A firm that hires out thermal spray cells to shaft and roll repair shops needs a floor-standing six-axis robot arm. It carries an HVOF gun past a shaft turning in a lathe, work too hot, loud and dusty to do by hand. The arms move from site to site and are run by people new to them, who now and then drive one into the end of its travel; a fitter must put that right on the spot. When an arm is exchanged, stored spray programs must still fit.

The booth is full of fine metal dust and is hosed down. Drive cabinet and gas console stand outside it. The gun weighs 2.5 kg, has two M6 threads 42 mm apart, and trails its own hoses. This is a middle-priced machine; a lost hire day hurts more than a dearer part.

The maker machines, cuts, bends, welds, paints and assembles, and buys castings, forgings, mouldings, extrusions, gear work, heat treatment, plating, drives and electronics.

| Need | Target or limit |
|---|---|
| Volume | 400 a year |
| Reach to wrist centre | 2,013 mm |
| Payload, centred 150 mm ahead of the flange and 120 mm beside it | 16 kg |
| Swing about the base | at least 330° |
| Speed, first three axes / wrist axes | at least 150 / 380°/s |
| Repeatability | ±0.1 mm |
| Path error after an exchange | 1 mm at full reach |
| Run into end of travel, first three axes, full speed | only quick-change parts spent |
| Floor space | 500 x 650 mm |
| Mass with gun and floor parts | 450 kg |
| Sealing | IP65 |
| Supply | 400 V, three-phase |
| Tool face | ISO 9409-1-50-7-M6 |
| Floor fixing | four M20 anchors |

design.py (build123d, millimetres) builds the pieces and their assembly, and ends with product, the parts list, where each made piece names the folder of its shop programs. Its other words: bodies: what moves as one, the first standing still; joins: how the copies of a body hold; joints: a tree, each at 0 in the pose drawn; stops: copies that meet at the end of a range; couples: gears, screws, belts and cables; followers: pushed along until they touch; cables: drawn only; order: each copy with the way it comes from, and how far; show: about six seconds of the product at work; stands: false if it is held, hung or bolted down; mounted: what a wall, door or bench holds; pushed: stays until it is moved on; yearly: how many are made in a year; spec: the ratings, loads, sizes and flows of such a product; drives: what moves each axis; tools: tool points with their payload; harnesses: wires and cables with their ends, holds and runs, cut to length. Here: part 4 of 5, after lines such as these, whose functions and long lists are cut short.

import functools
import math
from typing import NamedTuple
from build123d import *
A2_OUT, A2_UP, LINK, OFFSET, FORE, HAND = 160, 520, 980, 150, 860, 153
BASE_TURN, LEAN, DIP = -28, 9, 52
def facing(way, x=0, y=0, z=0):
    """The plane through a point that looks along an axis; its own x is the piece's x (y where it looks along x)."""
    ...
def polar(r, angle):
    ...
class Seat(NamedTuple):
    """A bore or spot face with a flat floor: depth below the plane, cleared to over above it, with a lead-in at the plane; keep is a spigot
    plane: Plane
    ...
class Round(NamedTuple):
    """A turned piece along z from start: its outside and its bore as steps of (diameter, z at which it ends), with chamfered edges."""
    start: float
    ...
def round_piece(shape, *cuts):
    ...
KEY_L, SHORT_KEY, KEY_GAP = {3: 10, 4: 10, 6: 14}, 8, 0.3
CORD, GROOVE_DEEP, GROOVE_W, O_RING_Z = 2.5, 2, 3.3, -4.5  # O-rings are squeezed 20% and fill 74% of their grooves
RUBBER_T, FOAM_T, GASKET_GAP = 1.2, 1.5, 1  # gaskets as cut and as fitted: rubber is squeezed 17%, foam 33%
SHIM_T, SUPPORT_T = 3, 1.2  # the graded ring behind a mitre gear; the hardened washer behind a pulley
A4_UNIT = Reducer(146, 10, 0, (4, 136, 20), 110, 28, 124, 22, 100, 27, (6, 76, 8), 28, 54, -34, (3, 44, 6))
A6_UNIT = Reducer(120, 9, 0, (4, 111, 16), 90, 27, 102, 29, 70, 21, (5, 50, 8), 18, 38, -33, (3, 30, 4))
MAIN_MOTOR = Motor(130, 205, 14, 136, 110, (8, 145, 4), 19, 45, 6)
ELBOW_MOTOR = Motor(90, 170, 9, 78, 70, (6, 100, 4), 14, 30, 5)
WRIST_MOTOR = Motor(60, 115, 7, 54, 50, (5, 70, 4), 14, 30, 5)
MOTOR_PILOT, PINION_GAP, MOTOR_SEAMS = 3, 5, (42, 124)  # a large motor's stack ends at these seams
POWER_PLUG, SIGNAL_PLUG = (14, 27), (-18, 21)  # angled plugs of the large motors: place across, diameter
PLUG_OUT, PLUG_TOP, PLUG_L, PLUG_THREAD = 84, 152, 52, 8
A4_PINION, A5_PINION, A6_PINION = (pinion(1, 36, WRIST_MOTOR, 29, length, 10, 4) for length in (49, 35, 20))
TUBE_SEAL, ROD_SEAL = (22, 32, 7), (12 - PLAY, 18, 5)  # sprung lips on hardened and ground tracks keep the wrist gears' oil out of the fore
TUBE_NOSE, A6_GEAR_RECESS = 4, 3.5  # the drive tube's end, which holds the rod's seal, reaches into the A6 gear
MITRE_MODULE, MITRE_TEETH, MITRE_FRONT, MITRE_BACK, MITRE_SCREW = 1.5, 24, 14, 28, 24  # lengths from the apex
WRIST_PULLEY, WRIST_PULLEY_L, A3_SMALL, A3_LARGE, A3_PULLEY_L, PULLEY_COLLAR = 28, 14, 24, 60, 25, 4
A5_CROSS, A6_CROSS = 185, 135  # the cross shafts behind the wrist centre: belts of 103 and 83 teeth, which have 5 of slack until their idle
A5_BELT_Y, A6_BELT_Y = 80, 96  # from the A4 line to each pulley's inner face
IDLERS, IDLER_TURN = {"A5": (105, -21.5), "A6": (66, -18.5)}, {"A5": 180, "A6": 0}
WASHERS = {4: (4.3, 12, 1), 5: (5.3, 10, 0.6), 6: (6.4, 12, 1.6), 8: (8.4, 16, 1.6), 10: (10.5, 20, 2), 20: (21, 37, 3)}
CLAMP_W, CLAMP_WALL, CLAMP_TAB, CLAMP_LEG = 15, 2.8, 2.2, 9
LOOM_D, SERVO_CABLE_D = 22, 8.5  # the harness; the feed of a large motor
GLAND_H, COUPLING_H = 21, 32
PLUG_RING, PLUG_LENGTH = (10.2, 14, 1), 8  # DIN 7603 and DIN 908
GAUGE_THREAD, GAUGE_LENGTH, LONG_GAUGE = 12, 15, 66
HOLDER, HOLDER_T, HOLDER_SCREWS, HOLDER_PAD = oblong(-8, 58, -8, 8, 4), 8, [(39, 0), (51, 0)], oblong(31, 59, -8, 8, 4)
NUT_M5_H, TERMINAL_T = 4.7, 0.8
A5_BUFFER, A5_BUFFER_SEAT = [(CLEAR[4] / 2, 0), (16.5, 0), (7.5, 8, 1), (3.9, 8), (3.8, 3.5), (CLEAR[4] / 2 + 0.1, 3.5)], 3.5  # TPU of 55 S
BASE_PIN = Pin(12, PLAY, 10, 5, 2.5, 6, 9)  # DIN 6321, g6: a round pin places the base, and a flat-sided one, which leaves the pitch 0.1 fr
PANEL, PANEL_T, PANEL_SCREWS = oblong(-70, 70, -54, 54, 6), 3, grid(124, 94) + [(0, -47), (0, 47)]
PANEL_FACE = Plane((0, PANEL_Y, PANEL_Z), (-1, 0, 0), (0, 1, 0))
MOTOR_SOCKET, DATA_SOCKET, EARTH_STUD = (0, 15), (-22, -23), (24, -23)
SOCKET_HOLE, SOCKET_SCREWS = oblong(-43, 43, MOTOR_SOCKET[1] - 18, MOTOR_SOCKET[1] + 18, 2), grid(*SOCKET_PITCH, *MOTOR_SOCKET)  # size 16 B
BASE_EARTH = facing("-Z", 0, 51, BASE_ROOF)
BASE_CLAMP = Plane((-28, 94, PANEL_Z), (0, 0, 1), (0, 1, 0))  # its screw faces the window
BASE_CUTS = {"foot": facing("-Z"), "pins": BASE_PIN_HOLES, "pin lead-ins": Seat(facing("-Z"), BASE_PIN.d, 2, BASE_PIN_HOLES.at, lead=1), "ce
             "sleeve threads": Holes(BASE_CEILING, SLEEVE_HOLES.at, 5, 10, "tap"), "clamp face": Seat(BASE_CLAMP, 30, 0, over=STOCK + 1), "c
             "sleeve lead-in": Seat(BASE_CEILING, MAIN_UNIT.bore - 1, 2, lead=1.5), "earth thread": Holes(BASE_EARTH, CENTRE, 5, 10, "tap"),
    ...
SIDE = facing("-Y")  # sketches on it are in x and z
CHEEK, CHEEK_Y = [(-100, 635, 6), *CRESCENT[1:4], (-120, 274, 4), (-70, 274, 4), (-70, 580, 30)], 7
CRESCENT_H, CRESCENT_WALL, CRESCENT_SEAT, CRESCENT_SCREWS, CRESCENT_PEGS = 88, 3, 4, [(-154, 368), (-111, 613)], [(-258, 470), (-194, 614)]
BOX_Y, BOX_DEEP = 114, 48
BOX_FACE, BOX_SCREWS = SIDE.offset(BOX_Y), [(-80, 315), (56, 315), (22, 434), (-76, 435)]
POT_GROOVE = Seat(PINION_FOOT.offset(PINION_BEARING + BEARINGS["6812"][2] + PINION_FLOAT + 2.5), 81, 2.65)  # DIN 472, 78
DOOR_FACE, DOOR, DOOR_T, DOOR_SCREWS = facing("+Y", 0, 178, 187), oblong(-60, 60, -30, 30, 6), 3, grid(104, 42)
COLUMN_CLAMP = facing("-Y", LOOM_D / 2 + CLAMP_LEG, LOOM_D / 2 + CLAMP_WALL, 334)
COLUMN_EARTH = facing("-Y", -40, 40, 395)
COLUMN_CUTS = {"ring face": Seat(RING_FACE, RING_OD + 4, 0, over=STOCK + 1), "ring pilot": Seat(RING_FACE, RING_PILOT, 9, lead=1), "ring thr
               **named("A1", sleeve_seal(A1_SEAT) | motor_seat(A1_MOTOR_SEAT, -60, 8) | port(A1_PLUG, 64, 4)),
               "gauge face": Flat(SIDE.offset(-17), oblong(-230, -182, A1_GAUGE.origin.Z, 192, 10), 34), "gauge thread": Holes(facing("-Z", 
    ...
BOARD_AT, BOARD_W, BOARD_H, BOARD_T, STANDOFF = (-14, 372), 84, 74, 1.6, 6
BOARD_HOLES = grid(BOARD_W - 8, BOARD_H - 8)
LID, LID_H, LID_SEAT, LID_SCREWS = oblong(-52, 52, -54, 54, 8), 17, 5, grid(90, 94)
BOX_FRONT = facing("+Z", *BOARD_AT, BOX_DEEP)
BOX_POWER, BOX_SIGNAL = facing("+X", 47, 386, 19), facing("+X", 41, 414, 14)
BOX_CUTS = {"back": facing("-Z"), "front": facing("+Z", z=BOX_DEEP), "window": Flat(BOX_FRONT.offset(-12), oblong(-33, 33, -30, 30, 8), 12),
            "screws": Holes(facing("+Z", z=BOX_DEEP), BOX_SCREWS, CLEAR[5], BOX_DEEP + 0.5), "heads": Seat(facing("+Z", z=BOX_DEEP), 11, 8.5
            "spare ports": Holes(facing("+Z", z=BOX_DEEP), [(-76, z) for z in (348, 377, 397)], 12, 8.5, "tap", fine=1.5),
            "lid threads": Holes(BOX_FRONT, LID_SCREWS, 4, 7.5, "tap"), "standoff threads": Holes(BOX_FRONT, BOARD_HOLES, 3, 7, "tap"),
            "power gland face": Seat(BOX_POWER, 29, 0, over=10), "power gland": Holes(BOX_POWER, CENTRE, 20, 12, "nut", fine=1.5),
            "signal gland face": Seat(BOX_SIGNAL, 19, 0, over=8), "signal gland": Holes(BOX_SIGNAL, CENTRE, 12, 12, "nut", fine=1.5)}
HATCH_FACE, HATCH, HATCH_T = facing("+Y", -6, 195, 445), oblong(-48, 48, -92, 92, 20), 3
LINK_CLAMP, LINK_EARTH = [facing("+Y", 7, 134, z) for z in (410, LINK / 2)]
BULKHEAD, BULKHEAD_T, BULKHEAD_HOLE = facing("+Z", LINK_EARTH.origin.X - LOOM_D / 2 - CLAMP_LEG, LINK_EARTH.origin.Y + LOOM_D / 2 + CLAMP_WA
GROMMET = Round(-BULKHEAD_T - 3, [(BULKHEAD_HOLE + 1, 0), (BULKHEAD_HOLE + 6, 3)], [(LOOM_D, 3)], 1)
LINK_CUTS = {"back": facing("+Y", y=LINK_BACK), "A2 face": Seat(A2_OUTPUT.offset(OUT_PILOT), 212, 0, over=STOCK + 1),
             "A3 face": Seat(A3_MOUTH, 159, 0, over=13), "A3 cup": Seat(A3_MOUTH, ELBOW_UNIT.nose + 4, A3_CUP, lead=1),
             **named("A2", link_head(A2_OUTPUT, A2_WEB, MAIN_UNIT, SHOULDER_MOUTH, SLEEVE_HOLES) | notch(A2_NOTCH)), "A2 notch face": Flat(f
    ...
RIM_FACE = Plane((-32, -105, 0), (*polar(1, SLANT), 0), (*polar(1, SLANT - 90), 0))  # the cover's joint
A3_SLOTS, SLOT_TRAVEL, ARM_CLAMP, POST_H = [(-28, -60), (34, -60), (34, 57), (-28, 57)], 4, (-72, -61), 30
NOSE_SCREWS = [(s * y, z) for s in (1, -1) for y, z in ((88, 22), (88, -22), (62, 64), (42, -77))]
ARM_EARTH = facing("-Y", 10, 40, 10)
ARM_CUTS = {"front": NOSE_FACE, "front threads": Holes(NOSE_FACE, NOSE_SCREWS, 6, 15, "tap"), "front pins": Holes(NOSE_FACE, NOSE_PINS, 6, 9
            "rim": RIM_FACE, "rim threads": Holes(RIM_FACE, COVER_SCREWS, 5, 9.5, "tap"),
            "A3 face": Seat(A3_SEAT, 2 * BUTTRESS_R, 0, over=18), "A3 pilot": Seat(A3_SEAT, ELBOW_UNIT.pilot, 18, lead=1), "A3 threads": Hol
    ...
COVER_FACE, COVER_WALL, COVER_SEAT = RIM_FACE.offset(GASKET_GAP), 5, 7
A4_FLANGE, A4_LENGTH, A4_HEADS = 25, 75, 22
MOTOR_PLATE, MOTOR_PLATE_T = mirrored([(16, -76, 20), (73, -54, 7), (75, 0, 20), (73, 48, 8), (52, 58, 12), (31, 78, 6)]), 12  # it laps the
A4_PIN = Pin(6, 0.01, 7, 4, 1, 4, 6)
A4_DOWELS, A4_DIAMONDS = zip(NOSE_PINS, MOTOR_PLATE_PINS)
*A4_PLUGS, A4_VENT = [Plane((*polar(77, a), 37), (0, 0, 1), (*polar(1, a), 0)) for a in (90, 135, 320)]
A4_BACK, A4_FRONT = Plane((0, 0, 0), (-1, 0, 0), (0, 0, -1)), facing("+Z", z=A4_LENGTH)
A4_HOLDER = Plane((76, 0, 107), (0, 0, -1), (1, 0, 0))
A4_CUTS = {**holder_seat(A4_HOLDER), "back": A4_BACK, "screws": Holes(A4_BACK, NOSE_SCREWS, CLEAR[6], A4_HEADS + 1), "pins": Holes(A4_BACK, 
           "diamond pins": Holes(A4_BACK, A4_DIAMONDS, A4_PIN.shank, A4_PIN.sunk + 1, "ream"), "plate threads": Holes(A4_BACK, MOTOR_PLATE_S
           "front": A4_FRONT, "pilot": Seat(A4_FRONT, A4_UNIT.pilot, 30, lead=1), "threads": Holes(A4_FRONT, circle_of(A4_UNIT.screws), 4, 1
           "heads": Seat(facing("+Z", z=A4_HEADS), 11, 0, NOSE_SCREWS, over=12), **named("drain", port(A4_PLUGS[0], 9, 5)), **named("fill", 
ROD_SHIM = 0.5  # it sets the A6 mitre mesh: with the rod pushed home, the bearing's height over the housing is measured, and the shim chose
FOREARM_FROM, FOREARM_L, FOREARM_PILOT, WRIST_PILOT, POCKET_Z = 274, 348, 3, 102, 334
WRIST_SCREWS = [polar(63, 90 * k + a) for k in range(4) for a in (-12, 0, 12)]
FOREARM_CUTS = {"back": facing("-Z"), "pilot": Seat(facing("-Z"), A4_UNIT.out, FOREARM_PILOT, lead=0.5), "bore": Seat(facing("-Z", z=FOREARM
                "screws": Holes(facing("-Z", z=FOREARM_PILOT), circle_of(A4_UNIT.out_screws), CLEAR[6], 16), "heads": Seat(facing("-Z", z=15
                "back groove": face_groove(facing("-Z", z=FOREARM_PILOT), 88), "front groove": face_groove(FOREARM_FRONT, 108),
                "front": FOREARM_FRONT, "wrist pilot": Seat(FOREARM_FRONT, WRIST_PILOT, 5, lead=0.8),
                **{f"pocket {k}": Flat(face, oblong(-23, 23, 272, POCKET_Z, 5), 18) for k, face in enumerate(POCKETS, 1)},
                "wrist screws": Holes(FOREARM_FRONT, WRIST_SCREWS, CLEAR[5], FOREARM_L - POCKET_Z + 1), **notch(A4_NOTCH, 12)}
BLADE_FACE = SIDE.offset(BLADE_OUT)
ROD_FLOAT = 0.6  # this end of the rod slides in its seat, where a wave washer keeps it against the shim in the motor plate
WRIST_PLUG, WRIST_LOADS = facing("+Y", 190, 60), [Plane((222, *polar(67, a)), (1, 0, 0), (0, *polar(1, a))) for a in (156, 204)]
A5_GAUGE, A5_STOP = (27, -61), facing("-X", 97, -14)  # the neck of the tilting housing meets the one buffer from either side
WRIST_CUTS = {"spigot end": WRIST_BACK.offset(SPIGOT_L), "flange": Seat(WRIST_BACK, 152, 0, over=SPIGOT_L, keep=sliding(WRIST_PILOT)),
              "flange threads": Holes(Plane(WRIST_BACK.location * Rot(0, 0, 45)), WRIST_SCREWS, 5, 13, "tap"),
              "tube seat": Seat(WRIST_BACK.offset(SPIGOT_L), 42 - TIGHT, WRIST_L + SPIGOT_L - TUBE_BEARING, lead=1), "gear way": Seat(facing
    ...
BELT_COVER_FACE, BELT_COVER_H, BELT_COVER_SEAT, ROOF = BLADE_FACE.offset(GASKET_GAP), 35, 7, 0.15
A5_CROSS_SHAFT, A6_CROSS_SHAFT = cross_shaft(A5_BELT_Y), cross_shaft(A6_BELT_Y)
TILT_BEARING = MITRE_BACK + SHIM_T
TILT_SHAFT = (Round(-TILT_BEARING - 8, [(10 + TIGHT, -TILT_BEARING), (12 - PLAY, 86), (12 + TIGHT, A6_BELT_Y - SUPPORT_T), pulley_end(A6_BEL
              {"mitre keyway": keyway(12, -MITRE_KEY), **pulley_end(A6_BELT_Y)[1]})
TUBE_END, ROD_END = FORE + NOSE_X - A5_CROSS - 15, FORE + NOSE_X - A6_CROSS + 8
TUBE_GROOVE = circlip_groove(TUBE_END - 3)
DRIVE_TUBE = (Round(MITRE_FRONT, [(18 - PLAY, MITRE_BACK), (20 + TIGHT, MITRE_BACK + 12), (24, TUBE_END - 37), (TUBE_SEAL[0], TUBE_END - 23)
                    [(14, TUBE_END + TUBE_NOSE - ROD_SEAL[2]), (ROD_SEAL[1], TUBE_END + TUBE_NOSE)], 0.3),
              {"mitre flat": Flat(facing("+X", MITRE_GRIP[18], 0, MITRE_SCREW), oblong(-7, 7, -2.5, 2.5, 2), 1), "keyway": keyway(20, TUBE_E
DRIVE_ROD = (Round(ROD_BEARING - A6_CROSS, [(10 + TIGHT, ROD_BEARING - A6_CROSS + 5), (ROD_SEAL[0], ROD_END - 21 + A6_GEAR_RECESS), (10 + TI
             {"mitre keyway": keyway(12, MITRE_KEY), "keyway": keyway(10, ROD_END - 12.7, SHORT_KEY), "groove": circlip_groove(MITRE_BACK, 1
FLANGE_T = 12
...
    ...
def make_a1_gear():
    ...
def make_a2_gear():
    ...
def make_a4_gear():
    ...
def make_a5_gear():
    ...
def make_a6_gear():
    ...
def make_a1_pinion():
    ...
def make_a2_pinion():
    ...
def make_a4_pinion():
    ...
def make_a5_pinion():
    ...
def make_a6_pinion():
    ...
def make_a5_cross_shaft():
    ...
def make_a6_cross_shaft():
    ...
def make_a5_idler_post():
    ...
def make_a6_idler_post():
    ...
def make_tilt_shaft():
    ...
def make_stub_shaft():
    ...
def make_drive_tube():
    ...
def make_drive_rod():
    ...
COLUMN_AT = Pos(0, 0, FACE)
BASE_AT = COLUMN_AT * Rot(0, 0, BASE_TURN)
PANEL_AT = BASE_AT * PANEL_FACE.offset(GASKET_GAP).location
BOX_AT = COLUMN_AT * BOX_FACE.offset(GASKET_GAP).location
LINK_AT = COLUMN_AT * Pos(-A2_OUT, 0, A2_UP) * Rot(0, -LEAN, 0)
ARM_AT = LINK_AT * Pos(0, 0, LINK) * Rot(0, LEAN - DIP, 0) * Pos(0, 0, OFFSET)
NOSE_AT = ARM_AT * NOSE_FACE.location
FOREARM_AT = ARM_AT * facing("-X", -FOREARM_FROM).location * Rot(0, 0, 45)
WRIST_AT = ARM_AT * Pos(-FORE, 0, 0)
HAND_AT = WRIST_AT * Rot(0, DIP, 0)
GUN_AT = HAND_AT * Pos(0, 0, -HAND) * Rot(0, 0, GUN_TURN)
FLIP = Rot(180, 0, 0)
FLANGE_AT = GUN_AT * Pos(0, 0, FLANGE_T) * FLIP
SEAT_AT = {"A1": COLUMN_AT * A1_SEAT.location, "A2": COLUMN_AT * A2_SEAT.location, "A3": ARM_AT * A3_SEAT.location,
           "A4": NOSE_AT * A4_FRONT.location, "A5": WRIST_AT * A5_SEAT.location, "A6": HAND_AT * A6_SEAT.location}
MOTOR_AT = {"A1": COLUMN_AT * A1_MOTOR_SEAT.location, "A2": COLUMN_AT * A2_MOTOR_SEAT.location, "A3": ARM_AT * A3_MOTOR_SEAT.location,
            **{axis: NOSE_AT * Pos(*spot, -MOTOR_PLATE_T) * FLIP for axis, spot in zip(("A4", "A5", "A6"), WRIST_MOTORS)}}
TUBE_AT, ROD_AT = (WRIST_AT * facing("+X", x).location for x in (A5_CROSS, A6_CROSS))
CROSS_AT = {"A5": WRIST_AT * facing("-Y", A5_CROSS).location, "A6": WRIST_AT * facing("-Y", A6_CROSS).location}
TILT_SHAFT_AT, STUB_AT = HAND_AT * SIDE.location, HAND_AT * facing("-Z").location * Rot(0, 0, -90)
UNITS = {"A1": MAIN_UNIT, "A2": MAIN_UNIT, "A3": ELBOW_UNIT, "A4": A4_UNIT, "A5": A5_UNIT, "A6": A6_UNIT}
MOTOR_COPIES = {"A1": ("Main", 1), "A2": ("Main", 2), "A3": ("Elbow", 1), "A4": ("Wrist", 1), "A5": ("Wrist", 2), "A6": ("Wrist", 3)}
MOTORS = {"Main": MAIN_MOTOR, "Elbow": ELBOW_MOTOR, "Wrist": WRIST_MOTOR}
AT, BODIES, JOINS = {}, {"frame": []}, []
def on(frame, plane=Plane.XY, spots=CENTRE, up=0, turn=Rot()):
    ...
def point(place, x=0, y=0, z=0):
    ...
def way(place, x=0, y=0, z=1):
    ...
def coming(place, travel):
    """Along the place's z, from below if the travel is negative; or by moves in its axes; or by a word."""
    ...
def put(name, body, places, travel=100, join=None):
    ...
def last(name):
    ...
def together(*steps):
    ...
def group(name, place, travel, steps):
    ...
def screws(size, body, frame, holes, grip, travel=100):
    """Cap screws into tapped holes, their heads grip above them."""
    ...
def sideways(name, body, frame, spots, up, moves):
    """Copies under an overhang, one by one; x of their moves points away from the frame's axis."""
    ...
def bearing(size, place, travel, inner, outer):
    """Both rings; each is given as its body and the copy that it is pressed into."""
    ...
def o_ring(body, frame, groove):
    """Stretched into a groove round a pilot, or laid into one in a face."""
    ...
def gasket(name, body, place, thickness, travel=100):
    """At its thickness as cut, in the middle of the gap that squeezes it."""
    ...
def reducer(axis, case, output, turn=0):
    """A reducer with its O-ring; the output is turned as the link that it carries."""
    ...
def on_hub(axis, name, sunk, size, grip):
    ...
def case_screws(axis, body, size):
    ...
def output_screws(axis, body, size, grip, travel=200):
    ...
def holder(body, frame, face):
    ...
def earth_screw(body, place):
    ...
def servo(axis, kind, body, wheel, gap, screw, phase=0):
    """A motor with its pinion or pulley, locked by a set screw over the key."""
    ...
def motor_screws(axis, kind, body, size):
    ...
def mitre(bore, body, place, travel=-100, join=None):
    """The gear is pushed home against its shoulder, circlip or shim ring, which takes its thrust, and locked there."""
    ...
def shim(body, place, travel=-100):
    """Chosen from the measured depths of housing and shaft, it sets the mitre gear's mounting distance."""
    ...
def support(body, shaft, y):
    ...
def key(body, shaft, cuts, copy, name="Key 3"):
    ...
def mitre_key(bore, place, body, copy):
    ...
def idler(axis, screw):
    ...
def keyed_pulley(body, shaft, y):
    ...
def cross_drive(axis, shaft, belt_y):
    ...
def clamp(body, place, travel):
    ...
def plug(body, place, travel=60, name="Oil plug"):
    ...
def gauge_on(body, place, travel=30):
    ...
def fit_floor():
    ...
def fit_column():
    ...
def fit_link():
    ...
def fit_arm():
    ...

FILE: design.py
def fit_wrist():
    """The A5 pulley takes its bearing, and the tool flange its dowel, on the bench; the tilt shaft is pressed home against a sleeve on that bearing's inner ring."""
    rod_, tube, tilt, stub = ("A6 rod", "Drive rod-1"), ("A5 tube", "Drive tube-1"), ("tilt shaft", "Tilt shaft-1"), ("A6 input", "Stub shaft-1")
    housing, cap = ("forearm", "Wrist housing-1"), HAND_AT * facing("+Y").location
    pulley, pulley_screws = on_hub("A5", "A5 driven pulley", 1, "M3x16", 9.8)
    return [put("Wrist housing", "forearm", WRIST_AT), *plug("forearm", WRIST_AT * WRIST_PLUG.location),
            put("A5 buffer", "forearm", WRIST_AT * A5_STOP.location, 200), screws("M4x12", "forearm", WRIST_AT, WRIST_CUTS["buffer thread"], A5_BUFFER_SEAT, 200),
            put("Wave washer", "forearm", ROD_AT * Pos(0, 0, DRIVE_ROD[0].start - ROD_FLOAT), 200),
            *group("drive rod", ROD_AT, 200, [put("Drive rod", "A6 rod", ROD_AT), put("Circlip 12", "A6 rod", ROD_AT * Pos(0, 0, MITRE_BACK), -80, ("Drive rod-1", "snap")), mitre_key(12, ROD_AT, *rod_), *mitre(12, "A6 rod", ROD_AT),
                                              bearing("6800", ROD_AT * Pos(0, 0, DRIVE_ROD[0].start), -40, rod_, ("forearm", None))]),
            *group("drive tube", TUBE_AT, 560, [put("Drive tube", "A5 tube", TUBE_AT), bearing("6004", TUBE_AT * Pos(0, 0, MITRE_BACK), -60, tube, housing), *mitre(18, "A5 tube", TUBE_AT, join=("Drive tube-1", "glue"))]),
            put("Circlip 42", "forearm", TUBE_AT * Pos(0, 0, MITRE_BACK + 12), 520, ("Wrist housing-1", "snap")),
            *cross_drive("A5", A5_CROSS_SHAFT, A5_BELT_Y), *cross_drive("A6", A6_CROSS_SHAFT, A6_BELT_Y),
            *group("A5 reducer", SEAT_AT["A5"], 200, reducer("A5", "forearm", "hand", DIP)), case_screws("A5", "forearm", "M5x20"),
            *group("A5 pulley", TILT_SHAFT_AT, 100, [pulley, bearing("6801", TILT_SHAFT_AT * Pos(0, 0, A5_BELT_Y + WRIST_PULLEY_L - 5), 60, tilt, ("A5 input", "A5 driven pulley-1"))]), pulley_screws,
            *keyed_pulley("A5 cross shaft", CROSS_AT["A5"], A5_BELT_Y),
            put("A5 belt", "forearm", WRIST_AT * SIDE.offset(A5_BELT_Y + WRIST_PULLEY_L / 2).location, "wound"), *idler("A5", "M5x30"),
            {**put("Tilting housing", "hand", HAND_AT), **coming(cap, 200)}, output_screws("A5", "hand", "M5x16", TILT_WEB.origin.Y - TILT_OUTPUT.origin.Y),
            *group("A6 reducer", STUB_AT, 200, [*reducer("A6", "hand", "flange", -GUN_TURN), put("Stub shaft", "A6 input", STUB_AT, -100), screws("M3x12", "A6 input", SEAT_AT["A6"], hub_threads(A6_UNIT), 6),
                                                bearing("6004", STUB_AT * Pos(0, 0, STUB_BEARING), -80, stub, ("hand", None)), mitre_key(12, STUB_AT, *stub)]),
            case_screws("A6", "hand", "M4x16"), *mitre(12, "A6 input", STUB_AT, [(0, 0, -16), (200, 0, 0)]),
            *group("tilt shaft", cap, 250, [put("Tilt shaft", "tilt shaft", TILT_SHAFT_AT), mitre_key(12, cap, *tilt), *mitre(12, "tilt shaft", cap, 100), shim("tilt shaft", cap, 100),
                                           bearing("6000", cap * Pos(0, 0, TILT_BEARING), 40, tilt, ("hand", None))]),
            *group("tilt cap", cap, 100, [put("Tilt cap", "hand", cap), o_ring("hand", cap, TILT_CAP_CUTS["O-ring groove"])]), screws("M4x12", "hand", HAND_AT, TILT_CUTS["cap threads"], TILT_CAP.end - TILT_BACK.origin.Y),
            support("tilt shaft", TILT_SHAFT_AT, A6_BELT_Y), key("tilt shaft", TILT_SHAFT_AT, TILT_SHAFT[1], "Tilt shaft-1"), *keyed_pulley("A6 cross shaft", CROSS_AT["A6"], A6_BELT_Y), *keyed_pulley("tilt shaft", TILT_SHAFT_AT, A6_BELT_Y),
            put("A6 belt", "forearm", WRIST_AT * SIDE.offset(A6_BELT_Y + WRIST_PULLEY_L / 2).location, "wound"), *idler("A6", "M5x45"),
            *group("tool flange", FLANGE_AT, 100, [put("Tool flange", "flange", FLANGE_AT), put("Dowel 6x16", "flange", FLANGE_AT * Pos(*TOOL_PIN, FLANGE_T - 7), 40, ("Tool flange-1", "press"))]),
            output_screws("A6", "flange", "M5x16", FLANGE_T - FLANGE_CUTS["heads"].depth),
            *plug("hand", HAND_AT * TILT_PLUG.location, 20), gauge_on("hand", SEAT_AT["A6"] * A6_GAUGE.plane.location),
            gasket("Belt", "forearm", WRIST_AT * BLADE_FACE.location, RUBBER_T), put("Belt cover", "forearm", WRIST_AT * BELT_COVER_FACE.location),
            screws("M4x16", "forearm", WRIST_AT, WRIST_CUTS["cover threads"], GASKET_GAP + BELT_COVER_SEAT),
            put("Long gauge cartridge", "forearm", on(WRIST_AT, BELT_COVER_FACE, [A5_GAUGE], BELT_COVER_SEAT))]


def fit_forearm():
    tube, gears = ("A5 tube", "Drive tube-1"), TUBE_AT * Pos(0, 0, TUBE_END)
    pocket = lambda k: FOREARM_AT * Rot(0, 0, 90 * k)
    return [*group("forearm", NOSE_AT, 250, [
        put("A4 housing", "arm", NOSE_AT), *(step for face in A4_PLUGS for step in plug("arm", NOSE_AT * face.location)), *plug("arm", NOSE_AT * A4_VENT.location, name="Breather"),
        put("Dowel 6x16", "arm", on(NOSE_AT, A4_BACK, A4_DOWELS, -7.5), 60, ("A4 housing-1", "press")), put("Small diamond pin", "arm", on(NOSE_AT, A4_BACK, A4_DIAMONDS), 60, ("A4 housing-1", "press")),
        *group("A4 reducer", NOSE_AT, 150, reducer("A4", "arm", "forearm")), case_screws("A4", "arm", "M4x20"),
        *group("forearm tube", FOREARM_AT, 100, [put("Forearm", "forearm", FOREARM_AT), *(o_ring("forearm", FOREARM_AT, FOREARM_CUTS[f"{end} groove"]) for end in ("back", "front"))]),
        output_screws("A4", "forearm", "M6x25", 12, 400), *holder("arm", NOSE_AT, A4_HOLDER), gauge_on("arm", NOSE_AT * A4_HOLDER.offset(HOLDER_T).location),
        *group("wrist", NOSE_AT, 520, fit_wrist()),
        *(put("Screw M5x25", "forearm", on(pocket(k), spots=WRIST_SCREWS[:3], up=POCKET_Z, turn=FLIP), [(0, 0, 28), (60, 0, 0)]) for k in range(4)),
        put("Tube seal", "A4 input", SEAT_AT["A4"] * Pos(0, 0, A4_UNIT.hub_z + TUBE_SEAL[2]) * FLIP, 100, ("A4 reducer input-1", "press")), put("Rod seal", "A5 tube", gears * Pos(0, 0, TUBE_NOSE - ROD_SEAL[2]), 100, ("Drive tube-1", "press")),
        *on_hub("A4", "A4 gear", 2, "M3x12", 6), bearing("6804", gears * Pos(0, 0, -23), 100, tube, ("A4 input", None)),
        key("A5 tube", TUBE_AT, DRIVE_TUBE[1], "Drive tube-1"), put("A5 gear", "A5 tube", TUBE_AT * TUBE_GROOVE.plane.location * FLIP, -100),
        put("Circlip 20", "A5 tube", TUBE_AT * TUBE_GROOVE.plane.location, 100, ("Drive tube-1", "snap")),
        key("A6 rod", ROD_AT, DRIVE_ROD[1], "Drive rod-1", "Short key"), put("A6 gear", "A6 rod", ROD_AT * Pos(0, 0, ROD_END - 21)),
        bearing("6000", ROD_AT * Pos(0, 0, ROD_END - 8), 60, ("A6 rod", "Drive rod-1"), ("arm", None)),
        *group("motor plate", NOSE_AT, -100, [put("Wrist motor plate", "arm", NOSE_AT), put("Bearing shim", "arm", NOSE_AT * Pos(0, 0, -8 - ROD_SHIM))]), screws("M5x20", "arm", NOSE_AT, A4_CUTS["plate threads"], MOTOR_PLATE_T),
        *(step for axis in ("A4", "A5", "A6") for step in [*group(f"{axis} motor", MOTOR_AT[axis], 200, servo(axis, "Wrist", "arm", f"{axis} pinion", PINION_GAP, (4, 5, 5), 180 / A4_PINION.teeth)), motor_screws(axis, "Wrist", "arm", "M5x16")])]),
        *sideways("Screw M6x35", "arm", NOSE_AT, NOSE_SCREWS, A4_HEADS, [(0, 0, 120), (200, 0, 0), (0, 0, 1000)])]


def fit_harness():
    """The cable set is drawn in while all is open; then its clamps are closed round it, each reached through a window or hatch."""
    return [*clamp("frame", BASE_AT * BASE_CLAMP.location, 200), *clamp("column", COLUMN_AT * COLUMN_CLAMP.location, 200),
            put("Grommet", "link", LINK_AT * BULKHEAD.location, [(0, 0, 40), (0, 100, 0)], ("Link arm-1", "press")), *clamp("link", LINK_AT * LINK_CLAMP.location, 100),
            *clamp("arm", AT["Standoff M6"][0] * Pos(0, 0, POST_H), 200),
            *earth_screw("column", COLUMN_AT * COLUMN_EARTH.location), *earth_screw("link", LINK_AT * LINK_EARTH.location), *earth_screw("arm", ARM_AT * ARM_EARTH.location)]


def fit_electrics():
    outside, front = PANEL_AT * Pos(0, 0, PANEL_T), BOX_AT * BOX_FRONT.location
    return [gasket("Panel", "frame", BASE_AT * PANEL_FACE.location, RUBBER_T),
            *group("panel", PANEL_AT, 100, [put("Panel", "frame", PANEL_AT), put("Motor socket", "frame", outside * Pos(*MOTOR_SOCKET)), put("Screw M4x12", "frame", on(outside, spots=SOCKET_SCREWS, up=4)),
                                            put("Nut M4", "frame", on(PANEL_AT, spots=SOCKET_SCREWS, turn=FLIP)), put("Data socket", "frame", outside * Pos(*DATA_SOCKET)), put("Socket nut", "frame", PANEL_AT * Pos(*DATA_SOCKET) * FLIP),
                                            put("Earth stud", "frame", outside * Pos(*EARTH_STUD, 15)), put("Nut M5", "frame", outside * Pos(*EARTH_STUD)), put("Washer M5", "frame", PANEL_AT * Pos(*EARTH_STUD) * FLIP),
                                            *(put("Nut M5", "frame", PANEL_AT * Pos(*EARTH_STUD, -WASHERS[5][2] - z) * FLIP) for z in (0, NUT_M5_H + TERMINAL_T))]),
            screws("M5x12", "frame", BASE_AT, BASE_CUTS["panel threads"], GASKET_GAP + PANEL_T),
            gasket("Box", "column", COLUMN_AT * BOX_FACE.location, RUBBER_T),
            *group("converter box", BOX_AT, 150, [put("Converter box", "column", BOX_AT), put("Gland M20", "column", BOX_AT * BOX_POWER.location), put("Gland M12", "column", BOX_AT * BOX_SIGNAL.location),
                                                  put("Standoff M3", "column", on(front, spots=BOARD_HOLES)), put("Blanking plug", "column", on(BOX_AT, *BOX_CUTS["spare ports"][:2]))]),
            put("Washer M5", "column", on(BOX_AT, spots=BOX_SCREWS, up=BOX_DEEP - BOX_CUTS["heads"].depth)), screws("M5x50", "column", BOX_AT, BOX_CUTS["heads"], WASHERS[5][2] - BOX_CUTS["heads"].depth),
            put("Converter board", "column", front * Pos(0, 0, STANDOFF + BOARD_T) * FLIP, -100), put("Screw M3x5", "column", on(front, spots=BOARD_HOLES, up=STANDOFF + BOARD_T)),
            *(put(name, "column", MOTOR_AT[axis] * Pos(x, -PLUG_OUT, PLUG_TOP) * FLIP, 20) for axis in ("A1", "A2") for name, (x, _) in (("Power plug", POWER_PLUG), ("Signal plug", SIGNAL_PLUG)))]


def fit_covers():
    hatch, lid = LINK_AT * HATCH_FACE.location, BOX_AT * BOX_FRONT.location
    return [gasket("Lid", "column", lid, FOAM_T), put("Converter lid", "column", lid * Pos(0, 0, GASKET_GAP)), screws("M4x12", "column", BOX_AT, BOX_CUTS["lid threads"], GASKET_GAP + LID_SEAT),
            put("Skirt door", "column", COLUMN_AT * DOOR_FACE.location), screws("M5x12", "column", COLUMN_AT, COLUMN_CUTS["door threads"], DOOR_T),
            put("Crescent cover", "column", COLUMN_AT * SIDE.offset(CHEEK_Y).location, 300), screws("M5x12", "column", COLUMN_AT, COLUMN_CUTS["cover threads"], CRESCENT_SEAT, 150),
            *(step for axis, name in (("A2", "Shoulder"), ("A3", "Elbow")) for holes in [LINK_CUTS[f"{axis} cap threads"]] for step in (
                gasket(name, "link", LINK_AT * holes.plane.location, FOAM_T), put(f"{name} cap", "link", LINK_AT * holes.plane.offset(GASKET_GAP).location), screws("M4x12", "link", LINK_AT, holes, GASKET_GAP + 4))),
            gasket("Hatch", "link", hatch, FOAM_T), put("Hatch", "link", hatch * Pos(0, 0, GASKET_GAP)), screws("M4x12", "link", LINK_AT, LINK_CUTS["hatch threads"], GASKET_GAP + HATCH_T),
            gasket("Arm", "arm", ARM_AT * RIM_FACE.location, RUBBER_T, 200), put("Arm cover", "arm", ARM_AT * COVER_FACE.location, 200), screws("M5x16", "arm", ARM_AT, ARM_CUTS["rim threads"], GASKET_GAP + COVER_SEAT, 150)]


def fit_gun():
    under = GUN_AT * Pos(0, 0, -BRACKET_T)
    sunk = BRACKET_CUTS["heads"].depth
    return [*group("gun", GUN_AT, -200, [together(put("Gun body", "flange", GUN_AT), put("Gun barrel", "flange", GUN_AT)), put("Gun post", "flange", GUN_AT, -100),
                                         put("O-ring 11", "flange", on(GUN_AT, spots=HOSE_PORTS, up=-GROOVE_DEEP / 2), -100), put("Gun bracket", "flange", GUN_AT, -100),
                                         put("Screw M6x50", "flange", under * Pos(*GUN_SCREWS[0]) * FLIP), put("Screw M6x45", "flange", under * Pos(*GUN_SCREWS[1], sunk) * FLIP),
                                         put("Hose coupling", "flange", on(under, spots=HOSE_PORTS, turn=FLIP))]),
            put("Screw M6x16", "flange", on(under, spots=TOOL_SCREWS, up=sunk, turn=FLIP))]


ORDER = [*fit_floor(), *fit_column(), *fit_link(), *fit_arm(), *fit_forearm(), *fit_harness(), *fit_electrics(), *fit_covers(), *fit_gun()]

# ---------------------------------------------------------------- wiring
# The cabinet holds the fuses, the six drives, the brake outputs and the two-channel stop circuit, which cuts the drives and lets the brakes close when the booth is opened, or when A4 or A6 passes its safety-rated limit.
# Earth comes in on the motor socket's frame. From its rail the panel, base, column, link arm, arm housing and each motor have a wire of their own; toothed washers bond the converter box to the column.
# Motor socket: for each motor U, V, W from its drive (400 V; A1 and A2 8 A, 18 A at the peak, on 40 A contacts; A3 3.4 and 8 A, wrist 1.6 and 4 A, on 16 A contacts) and its brake pair (24 V, 0.9 A at most).
# Data socket: 24 V, 0.3 A and an RS-422 pair each way, to J7 of the converter board. Behind its 500 mA fuse the board makes 12 V and 3.3 V, and serves motor k's resolver and Pt1000 at Jk.
# Every wire and jacket in the loom is insulated for 600 V. Each screen ends by its drain wire on a pole of its own: at the board on the earthed box, at the other end on the motor's case or the socket's shell.
# The loom is clamped untwisted with each axis at the middle of its range, and the screened cables lie in a long helix round the single wires, so that a turn bends them more than it twists them.
# Across A1, A2 and A3 its wires lie greased and untied in a loose cover, so that the twist spreads over the whole free length: a full coil in the base, and most of the link arm up to the elbow.
# That is under 200 degrees a metre; its thickest cable bears 330.
# It is potted where it passes the tower's gland and the link arm's grommet, and has a closed polyurethane sleeve between them.
DATA_NETS = ["+24V", "GND", "TX_P", "TX_N", "RX_P", "RX_N", "SCREEN"]
MOTOR_AMPS, BRAKE_AMPS = (8, 8, 3.4, 1.6, 1.6, 1.6), (0.9, 0.9, 0.5, 0.3, 0.3, 0.3)
LEADS = {"U": "black", "V": "brown", "W": "grey", "PE": "green-yellow", "BRAKE_P": "red", "BRAKE_N": "blue"}


def resolver_nets(k):
    """Pairs for excitation, sine, cosine and the winding's Pt1000, and the screen's drain wire; two resolvers share an exciter."""
    return [*(f"{pair}_{pole}" for pair in (f"EXC{(k + 1) // 2}", f"SIN{k}", f"COS{k}") for pole in "PN"), f"TEMP{k}", "GND", "SCREEN"]

def pairs(start, end, nets, amps):
    """The last net is the screen's."""
    cores = len(nets) - 1
    colours = [*("white", "brown", "green", "yellow", "grey", "pink", "blue", "red")[:cores], "black"]
    return {"kind": f"{cores}x0.14 screened twisted-pair robot cable with drain wire, 600 V", "d": 5 if cores == 6 else 5.4, "from": start, "to": end,
            "cores": [[net, str(pin), str(pin), colour, amps * (net != "SCREEN")] for pin, (net, colour) in enumerate(zip(nets, colours), 1)]}


def motor_leads(k):
    """Name, net, pin, size, colour and current of each of a motor's leads."""
    size = lambda lead: 0.5 if "BRAKE" in lead else 1.5 if k < 3 else 0.75
    amps = lambda lead: BRAKE_AMPS[k - 1] if "BRAKE" in lead else MOTOR_AMPS[k - 1] * (lead != "PE")
    return [(lead, lead if lead == "PE" else f"{lead}{k}", str(pin), size(lead), colour, amps(lead)) for pin, (lead, colour) in enumerate(LEADS.items(), 1)]


def motor_wires(k):
    return [[net, f"motors.{lead}{k}", f"{'jacket' if k < 3 else 'power'}{k}.{pin}", f"{size} mm2 {colour} flex 600 V", amps] for lead, net, pin, size, colour, amps in motor_leads(k)]


def servo_cable(k):
    """From inside the column to its plug, a large motor's feed keeps its screen and its round jacket, on which gland and plug seal and grip; the screen ends on the plug's shell."""
    return {"kind": "4x1.5+2x0.5 screened servo cable, PUR jacket, 600 V", "d": SERVO_CABLE_D, "from": f"jacket{k}", "to": f"power{k}",
            "cores": [[net, pin, pin, f"{colour} {size} mm2", amps] for _, net, pin, size, colour, amps in motor_leads(k)]}


def motor_end(k, signal):
    kind, number = MOTOR_COPIES[f"A{k}"]
    if kind == "Main":
        name = ("Power plug", "Signal plug")[signal]
        place = AT[name][k - 1]
        return {"on": f"Main motor stator-{k}", "drawn": f"{name}-{k}", "by": ("M23 6", "M17 9")[signal], "at": point(place, z=PLUG_L), "out": way(place)}
    place = MOTOR_AT[f"A{k}"] * motor_sockets(MOTORS[kind])[signal].location
    return {"on": f"{kind} motor stator-{number}", "by": ("Mini-Fit 2x3", "Micro-Fit 2x5")[signal], "at": point(place), "out": way(place), "row": way(place, 1, 0, 0), "keyed": f"marker sleeve A{k}"}


def board_end(k):
    return {"board": "Converter board-1", "ref": f"J{k}", "keyed": f"marker sleeve J{k}", "fitted_in_place": True}


def earth_end(copy, place, y):
    return {"on": copy, "by": "ring M5", "at": point(place), "out": way(place, 0, y, 0), "row": way(place)}


def socket_pin(x, y):
    return point(PANEL_AT, x, MOTOR_SOCKET[1] + y, PANEL_T - 12)


def socket_earth(x):
    return {"on": "Motor socket-1", "by": "screw", "at": socket_pin(x, -15), "out": PANEL_IN}


def clamp_hold(k):
    place = AT["Harness clamp"][k - 1]
    return {"by": f"Harness clamp-{k}", "at": point(place, -LOOM_D / 2 - CLAMP_LEG, 0, LOOM_D / 2 + CLAMP_WALL), "along": way(place, 0, 1, 0), "after": f"Harness clamp-{k}"}


def gland_hold(name, k):
    return {"by": f"{name}-{k}", "at": point(AT[name][k - 1], z=7), "along": way(AT[name][k - 1])}


def led(frame, *spots):
    return [point(frame, *spot) for spot in spots]


def covered(cover, *via):
    return {"via": list(via), "cover": cover}


PANEL_IN = way(PANEL_AT, z=-1)
POLES = [lead for lead in LEADS if lead != "PE"]
SOCKET_PINS = {**{f"{lead}{k}": socket_pin(x, 14 - 5.5 * n) for k, x in enumerate((-24, -9, 4, 11, 18, 25), 1) for n, lead in enumerate(POLES)}, **{f"PE{k}": socket_pin(6 * (k - 5), -15) for k in range(1, 10)}}
BONDS = {"column earth": earth_end("Column-1", COLUMN_AT * COLUMN_EARTH.location * Rot(0, 0, -90), 1), "link earth": earth_end("Link arm-1", LINK_AT * LINK_EARTH.location, 1),
         "arm earth": earth_end("Arm housing-1", ARM_AT * ARM_EARTH.location, -1)}
BASE_LOOP = [(*polar(r, angle), z) for r, angle, z in ((118, 155, 50), (120, 200, 34), (120, 245, 26), (120, 290, 24), (116, 335, 24), (102, 20, 26), (76, 70, 34), (44, 130, 62))]
JACKETS = {f"jacket{k}": {"by": "strip", "body": "column", "at": point(COLUMN_AT, *spot), "along": along} for k, spot, along in ((1, (-8, -106, 386), [0.6, -0.8, 0]), (2, (57, 38, 444), [0, -0.6, 0.8]))}
HARNESSES = [
    {"name": "Cable set", "after": last("Screw M6x35"),
     "ends": {"motors": {"on": "Motor socket-1", "by": "ferrule", "at": socket_pin(0, 0), "out": PANEL_IN, "pins": SOCKET_PINS},
              "data": {"on": "Data socket-1", "by": "solder", "at": point(PANEL_AT, *DATA_SOCKET, PANEL_T - 12), "out": PANEL_IN, "row": way(PANEL_AT, 1, 0, 0), "pitch": 2},
              **BONDS, **JACKETS,
              **{f"J{k}": board_end(k) for k in range(3, 8)}, **{f"power{k}": motor_end(k, 0) | {"fitted_in_place": True} for k in range(1, 7)}, **{f"resolver{k}": motor_end(k, 1) for k in range(3, 7)}},
     "holds": {**{name: clamp_hold(k) for k, name in enumerate(("base", "column", "link", "arm"), 1)}, "tower": gland_hold("Gland M32", 1), "hump": gland_hold("Gland M20", 1),
               "box": gland_hold("Gland M20", 2) | {"after": "@converter box"}, "bulkhead": {"by": "Grommet-1", "at": point(AT["Grommet"][0], z=-BULKHEAD_T / 2), "along": way(AT["Grommet"][0]), "after": "Grommet-1"}},
     "runs": [["motors", 160, "base"], ["data", 165, "base"],
              covered("braid", "base", 1040, *led(BASE_AT, *BASE_LOOP, (0, 0, 150), (0, 0, 280)), "column"),
              ["column", 240, *led(COLUMN_AT, (4, -50, 402)), "J7"], ["column", 100, "column earth"],
              ["column", 175, *led(COLUMN_AT, (-4, -40, 388)), "jacket1"], ["jacket1", 71, "box", 190, *led(COLUMN_AT, (150, -108, 378)), "power1"],
              ["column", 140, "jacket2"], ["jacket2", 70, "hump", 138, "power2"],
              covered("braid", "column", 150, "tower"),
              *([f"J{k}", 185, *led(COLUMN_AT, (-18, -85, 378)), "tower"] for k in range(3, 7)),
              covered("sleeve", "tower", 895, *led(COLUMN_AT, (-190, -40, 402), (-236, -45, 455), (-205, -76, 512), (-160, -25, 520)), *led(LINK_AT, (0, 120, 0), (0, 164, 60), (-5, 156, 200)), "bulkhead"),
              covered("braid", "bulkhead", 60, "link"), ["link", 80, "link earth"],
              covered("braid", "link", 800, *led(LINK_AT, (-5, 158, 700), (0, 166, 900), (0, 125, LINK), (0, 25, LINK)), "arm"), ["arm", 130, "arm earth"],
              *(["arm", length, f"{end}{k}"] for end, lengths in (("power", (95, 70, 120, 150)), ("resolver", (110, 78, 140, 170))) for k, length in enumerate(lengths, 3))],
     "wires": [wire for k in range(1, 7) for wire in motor_wires(k)] + [["PE", f"motors.PE{k}", f"{end}.1", "1.5 mm2 green-yellow flex 600 V"] for k, end in enumerate(BONDS, 7)],
     "cables": [servo_cable(1), servo_cable(2), pairs("data", "J7", DATA_NETS, 0.3), *(pairs(f"J{k}", f"resolver{k}", resolver_nets(k), 0.02) for k in range(3, 7))]},
    *({"name": f"Resolver cable A{k}", "after": last("Screw M5x50"), "ends": {"board": board_end(k), "motor": motor_end(k, 1)}, "holds": {"gland": gland_hold("Gland M12", 3 - k)},
       "runs": [["board", inside, *led(COLUMN_AT, *spots), "gland", outside, "motor"]], "cables": [pairs("board", "motor", resolver_nets(k), 0.02)]}
      for k, inside, outside, spots in ((1, 130, 135, [(-22, -112, 385)]), (2, 360, 115, [(10, -70, 350), (50, 0, 385), (30, 44, 445)]))),
    {"name": "Earth lead", "after": "Nut M5-2",
     "ends": {"socket": socket_earth(36),
              "stud": {"on": "Earth stud-1", "by": "ring M5", "at": point(PANEL_AT, *EARTH_STUD, -NUT_M5_H - WASHERS[5][2]), "out": way(PANEL_AT, 1, 0, 0), "row": PANEL_IN}},
     "runs": [["socket", 75, "stud"]], "wires": [["PE", "socket.1", "stud.1", "2.5 mm2 green-yellow flex"]]},
    {"name": "Base earth lead", "after": "Screw M5x12-4", "ends": {"socket": socket_earth(-36), "base": earth_end("Base-1", BASE_AT * BASE_EARTH.location, -1)},
     "runs": [["socket", 200, *led(BASE_AT, (42, 125, 115)), "base"]], "wires": [["PE", "socket.1", "base.1", "2.5 mm2 green-yellow flex"]]},
]
# the gun's wrapped supply hoses hang free to the floor, loop behind the base, and pass under its plate to the gas console;
# oxygen, fuel and water go to the grip, air and powder to the two couplings; only their common wrap is drawn
HOSE_WAY = [(-840, 65, 545), (-841, -5, 457), (-904, -105, 359), (-952, -215, 273), (-927, -320, 182), (-865, -395, 93), (-730, -428, 32), (-578, -416, 25), (-440, -313, 25), (-331, -106, 25), (-265, 208, 25), (-279, 576, 25),
            (-270, 760, 25), (-205, 830, 25), (-145, 740, 25), (-175, 450, 25), (-205, 200, 25), (-185, 50, 25), (-115, -26, 25), (-38, -70, 25), (150, -168, 25), (228, -160, 25), (311, -88, 25), (457, 70, 25)]
HOSE_FORK = ["flange", point(GUN_AT, 148, 48, -206), [0.2, -0.3, -1]]
HOSES = [{"d": 48, "finish": "#b9bcc0 plastic", "through": [HOSE_FORK, *(["frame", list(spot), list(Vector(*HOSE_WAY[min(k + 1, len(HOSE_WAY) - 1)]) - Vector(*HOSE_WAY[max(k - 1, 0)]))] for k, spot in enumerate(HOSE_WAY))]},
         *({"d": 40, "finish": "#b9bcc0 plastic", "through": [["flange", point(place), way(place)], HOSE_FORK]}
           for place in (GUN_AT * GUN_GRIP.offset(GRIP_L).location, GUN_AT * Pos((HOSE_PORTS[0][0] + HOSE_PORTS[1][0]) / 2, HOSE_PORTS[0][1], -BRACKET_T - COUPLING_H) * FLIP)),
         {"d": 5, "finish": "white plastic", "through": [["flange", point(GUN_AT, 66, GUN_Y - 10, POST_T), [0, 0, -1]], ["flange", point(GUN_AT, 108, 80, -40), [0.3, 0, -1]], HOSE_FORK]}]  # the ignition lead

if __name__ == "__main__":
    sleeper = make_sleeper()
    spacer = make_spacer()
    floor_plate = make_floor_plate()
    screw_m16x55 = make_screw(16, 55)
    round_pin = make_locating_pin(BASE_PIN)
    diamond_pin = make_locating_pin(BASE_PIN, flats=True)
    screw_m16x20 = make_screw(16, 20)
    base_gasket = make_base_gasket()
    column = make_column()
    shaft_seal = make_shaft_seal()
    sealing_ring = make_ring(*PLUG_RING)
    oil_plug = make_oil_plug()
    breather = make_fitting(10, PLUG_LENGTH, 14, 4, 3, 3)
    gauge_cartridge = make_gauge_cartridge(GAUGE_THREAD, GAUGE_LENGTH)
    stop_dog = make_stop_dog()
    screw_m10x25 = make_screw(10, 25)
    a2_buffer = make_a2_buffer()
    hexagon_screw_m6x30 = make_fitting(6, 30, 10, 4)
    stop_block = make_stop_block()
    screw_m12x35 = make_screw(12, 35)
    skirt_door = make_skirt_door()
    gauge_holder = make_gauge_holder()
    screw_m5x16 = make_screw(5, 16)
    gland_m32 = make_fitting(32, 9, 40, 5, GLAND_H, LOOM_D + 1)
    gland_m20 = make_fitting(20, 7, 24, 4, GLAND_H - 4, SERVO_CABLE_D + 0.2)
    gland_m12 = make_fitting(12, 7, 15, 4, GLAND_H - 4, 5.6)
    transport_bush = make_transport_bush()
    screw_m10x16 = make_screw(10, 16)
    a1_reducer_case = make_reducer_case(UNITS["A1"])
    a1_reducer_output = make_reducer_output(UNITS["A1"])
    a1_reducer_input = make_reducer_input(UNITS["A1"])
    o_ring_180 = make_o_ring(180)
    carrier_ring = make_carrier_ring()
    screw_m8x25 = make_screw(8, 25)
    o_ring_273 = make_o_ring(273)
    a1_gear = make_a1_gear()
    screw_m6x20 = make_screw(6, 20)
    screw_m8x30 = make_screw(8, 30)
    base = make_base()
    o_ring_70 = make_o_ring(70)
    a1_buffer = make_a1_buffer()
    stop_ring = make_stop_ring()
    ring_keeper = make_ring_keeper()
    screw_m5x20 = make_screw(5, 20)
    screw_m10x40 = make_screw(10, 40)
    sleeve = make_sleeve()
    o_ring_50 = make_o_ring(50)
    edge_bush_45 = make_edge_bush(45)
    screw_m5x12 = make_screw(5, 12)
    washer_m5 = make_ring(*WASHERS[5])
    screw_m5x10 = make_screw(5, 10)
    washer_m20 = make_ring(*WASHERS[20])
    screw_m20x50 = make_screw(20, 50)
    a2_reducer_case = make_reducer_case(UNITS["A2"])
    a2_reducer_output = make_reducer_output(UNITS["A2"])
    a2_reducer_input = make_reducer_input(UNITS["A2"])
    a2_gear = make_a2_gear()
    o_ring_105 = make_o_ring(105)
    main_motor_stator = make_motor_stator(MAIN_MOTOR)
    main_motor_brake = make_motor_ring(MAIN_MOTOR, 1)
    main_motor_resolver = make_motor_ring(MAIN_MOTOR, 2)
    main_motor_rotor = make_motor_rotor(MAIN_MOTOR)
    a1_pinion = make_a1_pinion()
    set_screw_m6x6 = make_screw(6, 6, head=False)
    bearing_6807_inner_ring = make_bearing_ring("6807", outer=False)
    bearing_6807_outer_ring = make_bearing_ring("6807", outer=True)
    bearing_6812_inner_ring = make_bearing_ring("6812", outer=False)
    bearing_6812_outer_ring = make_bearing_ring("6812", outer=True)
    key_6 = make_key(6)
    coupling_hub = make_coupling_hub()
    set_screw_m6x12 = make_screw(6, 12, head=False)
    coupling_spider = make_coupling_spider()
    circlip_78 = make_ring(70, POT_GROOVE.d, 2.5, 14)
    a2_pinion = make_a2_pinion()
    link_arm = make_link_arm()
    washer_m10 = make_ring(*WASHERS[10])
    arm_housing = make_arm_housing()
    a3_reducer_case = make_reducer_case(UNITS["A3"])
    a3_reducer_output = make_reducer_output(UNITS["A3"])
    a3_reducer_input = make_reducer_input(UNITS["A3"])
    o_ring_124 = make_o_ring(124)
    a3_driven_pulley = make_a3_driven_pulley()
    screw_m6x16 = make_screw(6, 16)
    a3_stop_block = make_a3_stop_block()
    a3_buffer = make_a3_buffer()
    elbow_motor_stator = make_motor_stator(ELBOW_MOTOR)
    elbow_motor_brake = make_motor_ring(ELBOW_MOTOR, 1)
    elbow_motor_resolver = make_motor_ring(ELBOW_MOTOR, 2)
    elbow_motor_rotor = make_motor_rotor(ELBOW_MOTOR)
    a3_motor_pulley = make_a3_motor_pulley()
    set_screw_m4x5 = make_screw(4, 5, head=False)
    a3_motor_plate = make_a3_motor_plate()
    standoff_m6 = make_fitting(6, 7, 10, POST_H, bore=6)
    a3_belt = make_a3_belt()
    washer_m6 = make_ring(*WASHERS[6])
    washer_m8 = make_ring(*WASHERS[8])
    elbow_sleeve = make_elbow_sleeve()
    edge_bush_35 = make_edge_bush(35)
    a4_housing = make_a4_housing()
    dowel_6x16 = make_dowel(6, 16)
    small_diamond_pin = make_locating_pin(A4_PIN, flats=True)
    a4_reducer_case = make_reducer_case(UNITS["A4"])
    a4_reducer_output = make_reducer_output(UNITS["A4"])
    a4_reducer_input = make_reducer_input(UNITS["A4"], Seat(facing("-Z", z=A4_UNIT.hub_z), *TUBE_SEAL[1:], lead=0.5))
    o_ring_106 = make_o_ring(106)
    a4_gear = make_a4_gear()
    screw_m3x12 = make_screw(3, 12)
    screw_m4x20 = make_screw(4, 20)
    forearm = make_forearm()
    o_ring_88 = make_o_ring(88)
    o_ring_108 = make_o_ring(108)
    screw_m6x25 = make_screw(6, 25)
    wrist_housing = make_wrist_housing()
    a5_buffer = make_a5_buffer()
    screw_m4x12 = make_screw(4, 12)
    wave_washer = make_ring(14, 18.6, ROD_FLOAT + 0.2)
    drive_rod = make_drive_rod()
    circlip_12 = make_ring(11.5, 15.7, 1, 2.4)
    key_4 = make_key(4)
    mitre_gear_12 = make_mitre_gear(12)
    set_screw_m4x4 = make_screw(4, 4, head=False)
    bearing_6800_inner_ring = make_bearing_ring("6800", outer=False)
    bearing_6800_outer_ring = make_bearing_ring("6800", outer=True)
    drive_tube = make_drive_tube()
    bearing_6004_inner_ring = make_bearing_ring("6004", outer=False)
    bearing_6004_outer_ring = make_bearing_ring("6004", outer=True)
    mitre_gear_18 = make_mitre_gear(18)
    circlip_42 = make_ring(36.3, 44.5, 1.75, 8)
    a5_cross_shaft = make_a5_cross_shaft()
    bearing_6001_inner_ring = make_bearing_ring("6001", outer=False)
    bearing_6001_outer_ring = make_bearing_ring("6001", outer=True)
    cartridge = make_cartridge()
    circlip_28 = make_ring(23.6, 29.4, 1.2, 5.4)
    shim_ring = make_ring(12.05, 15, SHIM_T)
    support_washer = make_ring(10.05, 16, SUPPORT_T)
    key_3 = make_key(3)
    short_key = make_key(3, SHORT_KEY)
    a6_cross_shaft = make_a6_cross_shaft()
    a5_reducer_case = make_reducer_case(UNITS["A5"], A5_GAUGE_WAY)
    a5_reducer_output = make_reducer_output(UNITS["A5"])
    a5_reducer_input = make_reducer_input(UNITS["A5"])
    a5_driven_pulley = make_a5_driven_pulley()
    screw_m3x16 = make_screw(3, 16)
    a5_idler_post = make_a5_idler_post()
    circlip_20 = make_ring(19, 24.2, 1.2, 3.6)
    screw_m5x30 = make_screw(5, 30)
    wrist_pulley = make_wrist_pulley()
    washer_m4 = make_ring(*WASHERS[4])
    screw_m4x8 = make_screw(4, 8)
    a5_belt = make_wrist_belt(A5_CROSS, IDLERS["A5"])
    tilting_housing = make_tilting_housing()
    a6_reducer_case = make_reducer_case(UNITS["A6"], A6_GAUGE, Seat(A6_GAUGE.plane, 12, 0, over=1))
    a6_reducer_output = make_reducer_output(UNITS["A6"])
    a6_reducer_input = make_reducer_input(UNITS["A6"])
    o_ring_86 = make_o_ring(86)
    stub_shaft = make_stub_shaft()
    screw_m4x16 = make_screw(4, 16)
    tilt_shaft = make_tilt_shaft()
    bearing_6000_inner_ring = make_bearing_ring("6000", outer=False)
    bearing_6000_outer_ring = make_bearing_ring("6000", outer=True)
    tilt_cap = make_tilt_cap()
    o_ring_68 = make_o_ring(68)
    bearing_6801_inner_ring = make_bearing_ring("6801", outer=False)
    bearing_6801_outer_ring = make_bearing_ring("6801", outer=True)
    a6_idler_post = make_a6_idler_post()
    screw_m5x45 = make_screw(5, 45)
    a6_belt = make_wrist_belt(A6_CROSS, IDLERS["A6"])
    tool_flange = make_tool_flange()
    belt_gasket = make_belt_gasket()
    belt_cover = make_belt_cover()
    long_gauge_cartridge = make_gauge_cartridge(GAUGE_THREAD + 6, LONG_GAUGE)
    screw_m5x25 = make_screw(5, 25)
    tube_seal = make_lip_ring(*TUBE_SEAL)
    rod_seal = make_lip_ring(*ROD_SEAL)
    bearing_6804_inner_ring = make_bearing_ring("6804", outer=False)
    bearing_6804_outer_ring = make_bearing_ring("6804", outer=True)
    a5_gear = make_a5_gear()
    a6_gear = make_a6_gear()
    wrist_motor_plate = make_wrist_motor_plate()
    bearing_shim = make_ring(20, 25.8, ROD_SHIM)
    wrist_motor_stator = make_motor_stator(WRIST_MOTOR)
    wrist_motor_brake = make_motor_ring(WRIST_MOTOR, 1)
    wrist_motor_resolver = make_motor_ring(WRIST_MOTOR, 2)
    wrist_motor_rotor = make_motor_rotor(WRIST_MOTOR)
    a4_pinion = make_a4_pinion()
    a5_pinion = make_a5_pinion()
    a6_pinion = make_a6_pinion()
    screw_m6x35 = make_screw(6, 35)
    harness_clamp = make_clamp(LOOM_D)
    screw_m6x12 = make_screw(6, 12)
    grommet = round_piece(GROMMET)
    panel_gasket = make_panel_gasket()
    panel = make_panel()
    motor_socket = make_motor_socket()
    nut_m4 = make_nut(4, 7, 3.2)
    data_socket = make_data_socket()
    socket_nut = make_nut(20, 24, 4)
    earth_stud = make_dowel(5, -30)
    nut_m5 = make_nut(5, 8, NUT_M5_H)
    box_gasket = make_box_gasket()
    converter_box = make_converter_box()
    standoff_m3 = make_fitting(3, 6, 5.5, STANDOFF, bore=3)
    blanking_plug = round_piece(Round(-6, [(12, 0), (15, 5)], edge=1))
    screw_m5x50 = make_screw(5, 50)
    converter_board = make_converter_board()
    screw_m3x5 = make_screw(3, 5)
    power_plug = make_motor_plug(POWER_PLUG[1])
    signal_plug = make_motor_plug(SIGNAL_PLUG[1])
    lid_gasket = make_lid_gasket()
    converter_lid = make_converter_lid()
    crescent_cover = make_crescent_cover()
    shoulder_gasket = make_shoulder_gasket()
    shoulder_cap = make_shoulder_cap()
    elbow_gasket = make_elbow_gasket()
    elbow_cap = make_elbow_cap()
    hatch_gasket = make_hatch_gasket()
    hatch = make_hatch()
    arm_gasket = make_arm_gasket()
    arm_cover = make_arm_cover()
    gun_body = make_gun_body()
    gun_barrel = make_gun_barrel()
    gun_post = make_gun_post()
    o_ring_11 = make_o_ring(11)
    gun_bracket = make_gun_bracket()
    screw_m6x50 = make_screw(6, 50)
    screw_m6x45 = make_screw(6, 45)
    hose_coupling = make_fitting(10, 8, 17, 8, COUPLING_H - 8, 6)
    assembly = Compound(children=[
        *[at * sleeper for at in AT["Sleeper"]],  # Sleeper
        *[at * spacer for at in AT["Spacer"]],  # Spacer
        *[at * floor_plate for at in AT["Floor plate"]],  # Floor plate
        *[at * screw_m16x55 for at in AT["Screw M16x55"]],  # Screw M16x55
        *[at * round_pin for at in AT["Round pin"]],  # Round pin
        *[at * diamond_pin for at in AT["Diamond pin"]],  # Diamond pin
        *[at * screw_m16x20 for at in AT["Screw M16x20"]],  # Screw M16x20
        *[at * base_gasket for at in AT["Base gasket"]],  # Base gasket
        *[at * column for at in AT["Column"]],  # Column
        *[at * shaft_seal for at in AT["Shaft seal"]],  # Shaft seal
        *[at * sealing_ring for at in AT["Sealing ring"]],  # Sealing ring
        *[at * oil_plug for at in AT["Oil plug"]],  # Oil plug
        *[at * breather for at in AT["Breather"]],  # Breather
        *[at * gauge_cartridge for at in AT["Gauge cartridge"]],  # Gauge cartridge
        *[at * stop_dog for at in AT["Stop dog"]],  # Stop dog
        *[at * screw_m10x25 for at in AT["Screw M10x25"]],  # Screw M10x25
        *[at * a2_buffer for at in AT["A2 buffer"]],  # A2 buffer
        *[at * hexagon_screw_m6x30 for at in AT["Hexagon screw M6x30"]],  # Hexagon screw M6x30
        *[at * stop_block for at in AT["Stop block"]],  # Stop block
        *[at * screw_m12x35 for at in AT["Screw M12x35"]],  # Screw M12x35
        *[at * skirt_door for at in AT["Skirt door"]],  # Skirt door
        *[at * gauge_holder for at in AT["Gauge holder"]],  # Gauge holder
        *[at * screw_m5x16 for at in AT["Screw M5x16"]],  # Screw M5x16
        *[at * gland_m32 for at in AT["Gland M32"]],  # Gland M32
        *[at * gland_m20 for at in AT["Gland M20"]],  # Gland M20
        *[at * gland_m12 for at in AT["Gland M12"]],  # Gland M12
        *[at * transport_bush for at in AT["Transport bush"]],  # Transport bush
        *[at * screw_m10x16 for at in AT["Screw M10x16"]],  # Screw M10x16
        *[at * a1_reducer_case for at in AT["A1 reducer case"]],  # A1 reducer case
        *[at * a1_reducer_output for at in AT["A1 reducer output"]],  # A1 reducer output
        *[at * a1_reducer_input for at in AT["A1 reducer input"]],  # A1 reducer input
        *[at * o_ring_180 for at in AT["O-ring 180"]],  # O-ring 180
        *[at * carrier_ring for at in AT["Carrier ring"]],  # Carrier ring
        *[at * screw_m8x25 for at in AT["Screw M8x25"]],  # Screw M8x25
        *[at * o_ring_273 for at in AT["O-ring 273"]],  # O-ring 273
        *[at * a1_gear for at in AT["A1 gear"]],  # A1 gear
        *[at * screw_m6x20 for at in AT["Screw M6x20"]],  # Screw M6x20
        *[at * screw_m8x30 for at in AT["Screw M8x30"]],  # Screw M8x30
        *[at * base for at in AT["Base"]],  # Base
        *[at * o_ring_70 for at in AT["O-ring 70"]],  # O-ring 70
        *[at * a1_buffer for at in AT["A1 buffer"]],  # A1 buffer
        *[at * stop_ring for at in AT["Stop ring"]],  # Stop ring
        *[at * ring_keeper for at in AT["Ring keeper"]],  # Ring keeper
        *[at * screw_m5x20 for at in AT["Screw M5x20"]],  # Screw M5x20
        *[at * screw_m10x40 for at in AT["Screw M10x40"]],  # Screw M10x40
        *[at * sleeve for at in AT["Sleeve"]],  # Sleeve
        *[at * o_ring_50 for at in AT["O-ring 50"]],  # O-ring 50
        *[at * edge_bush_45 for at in AT["Edge bush 45"]],  # Edge bush 45
        *[at * screw_m5x12 for at in AT["Screw M5x12"]],  # Screw M5x12
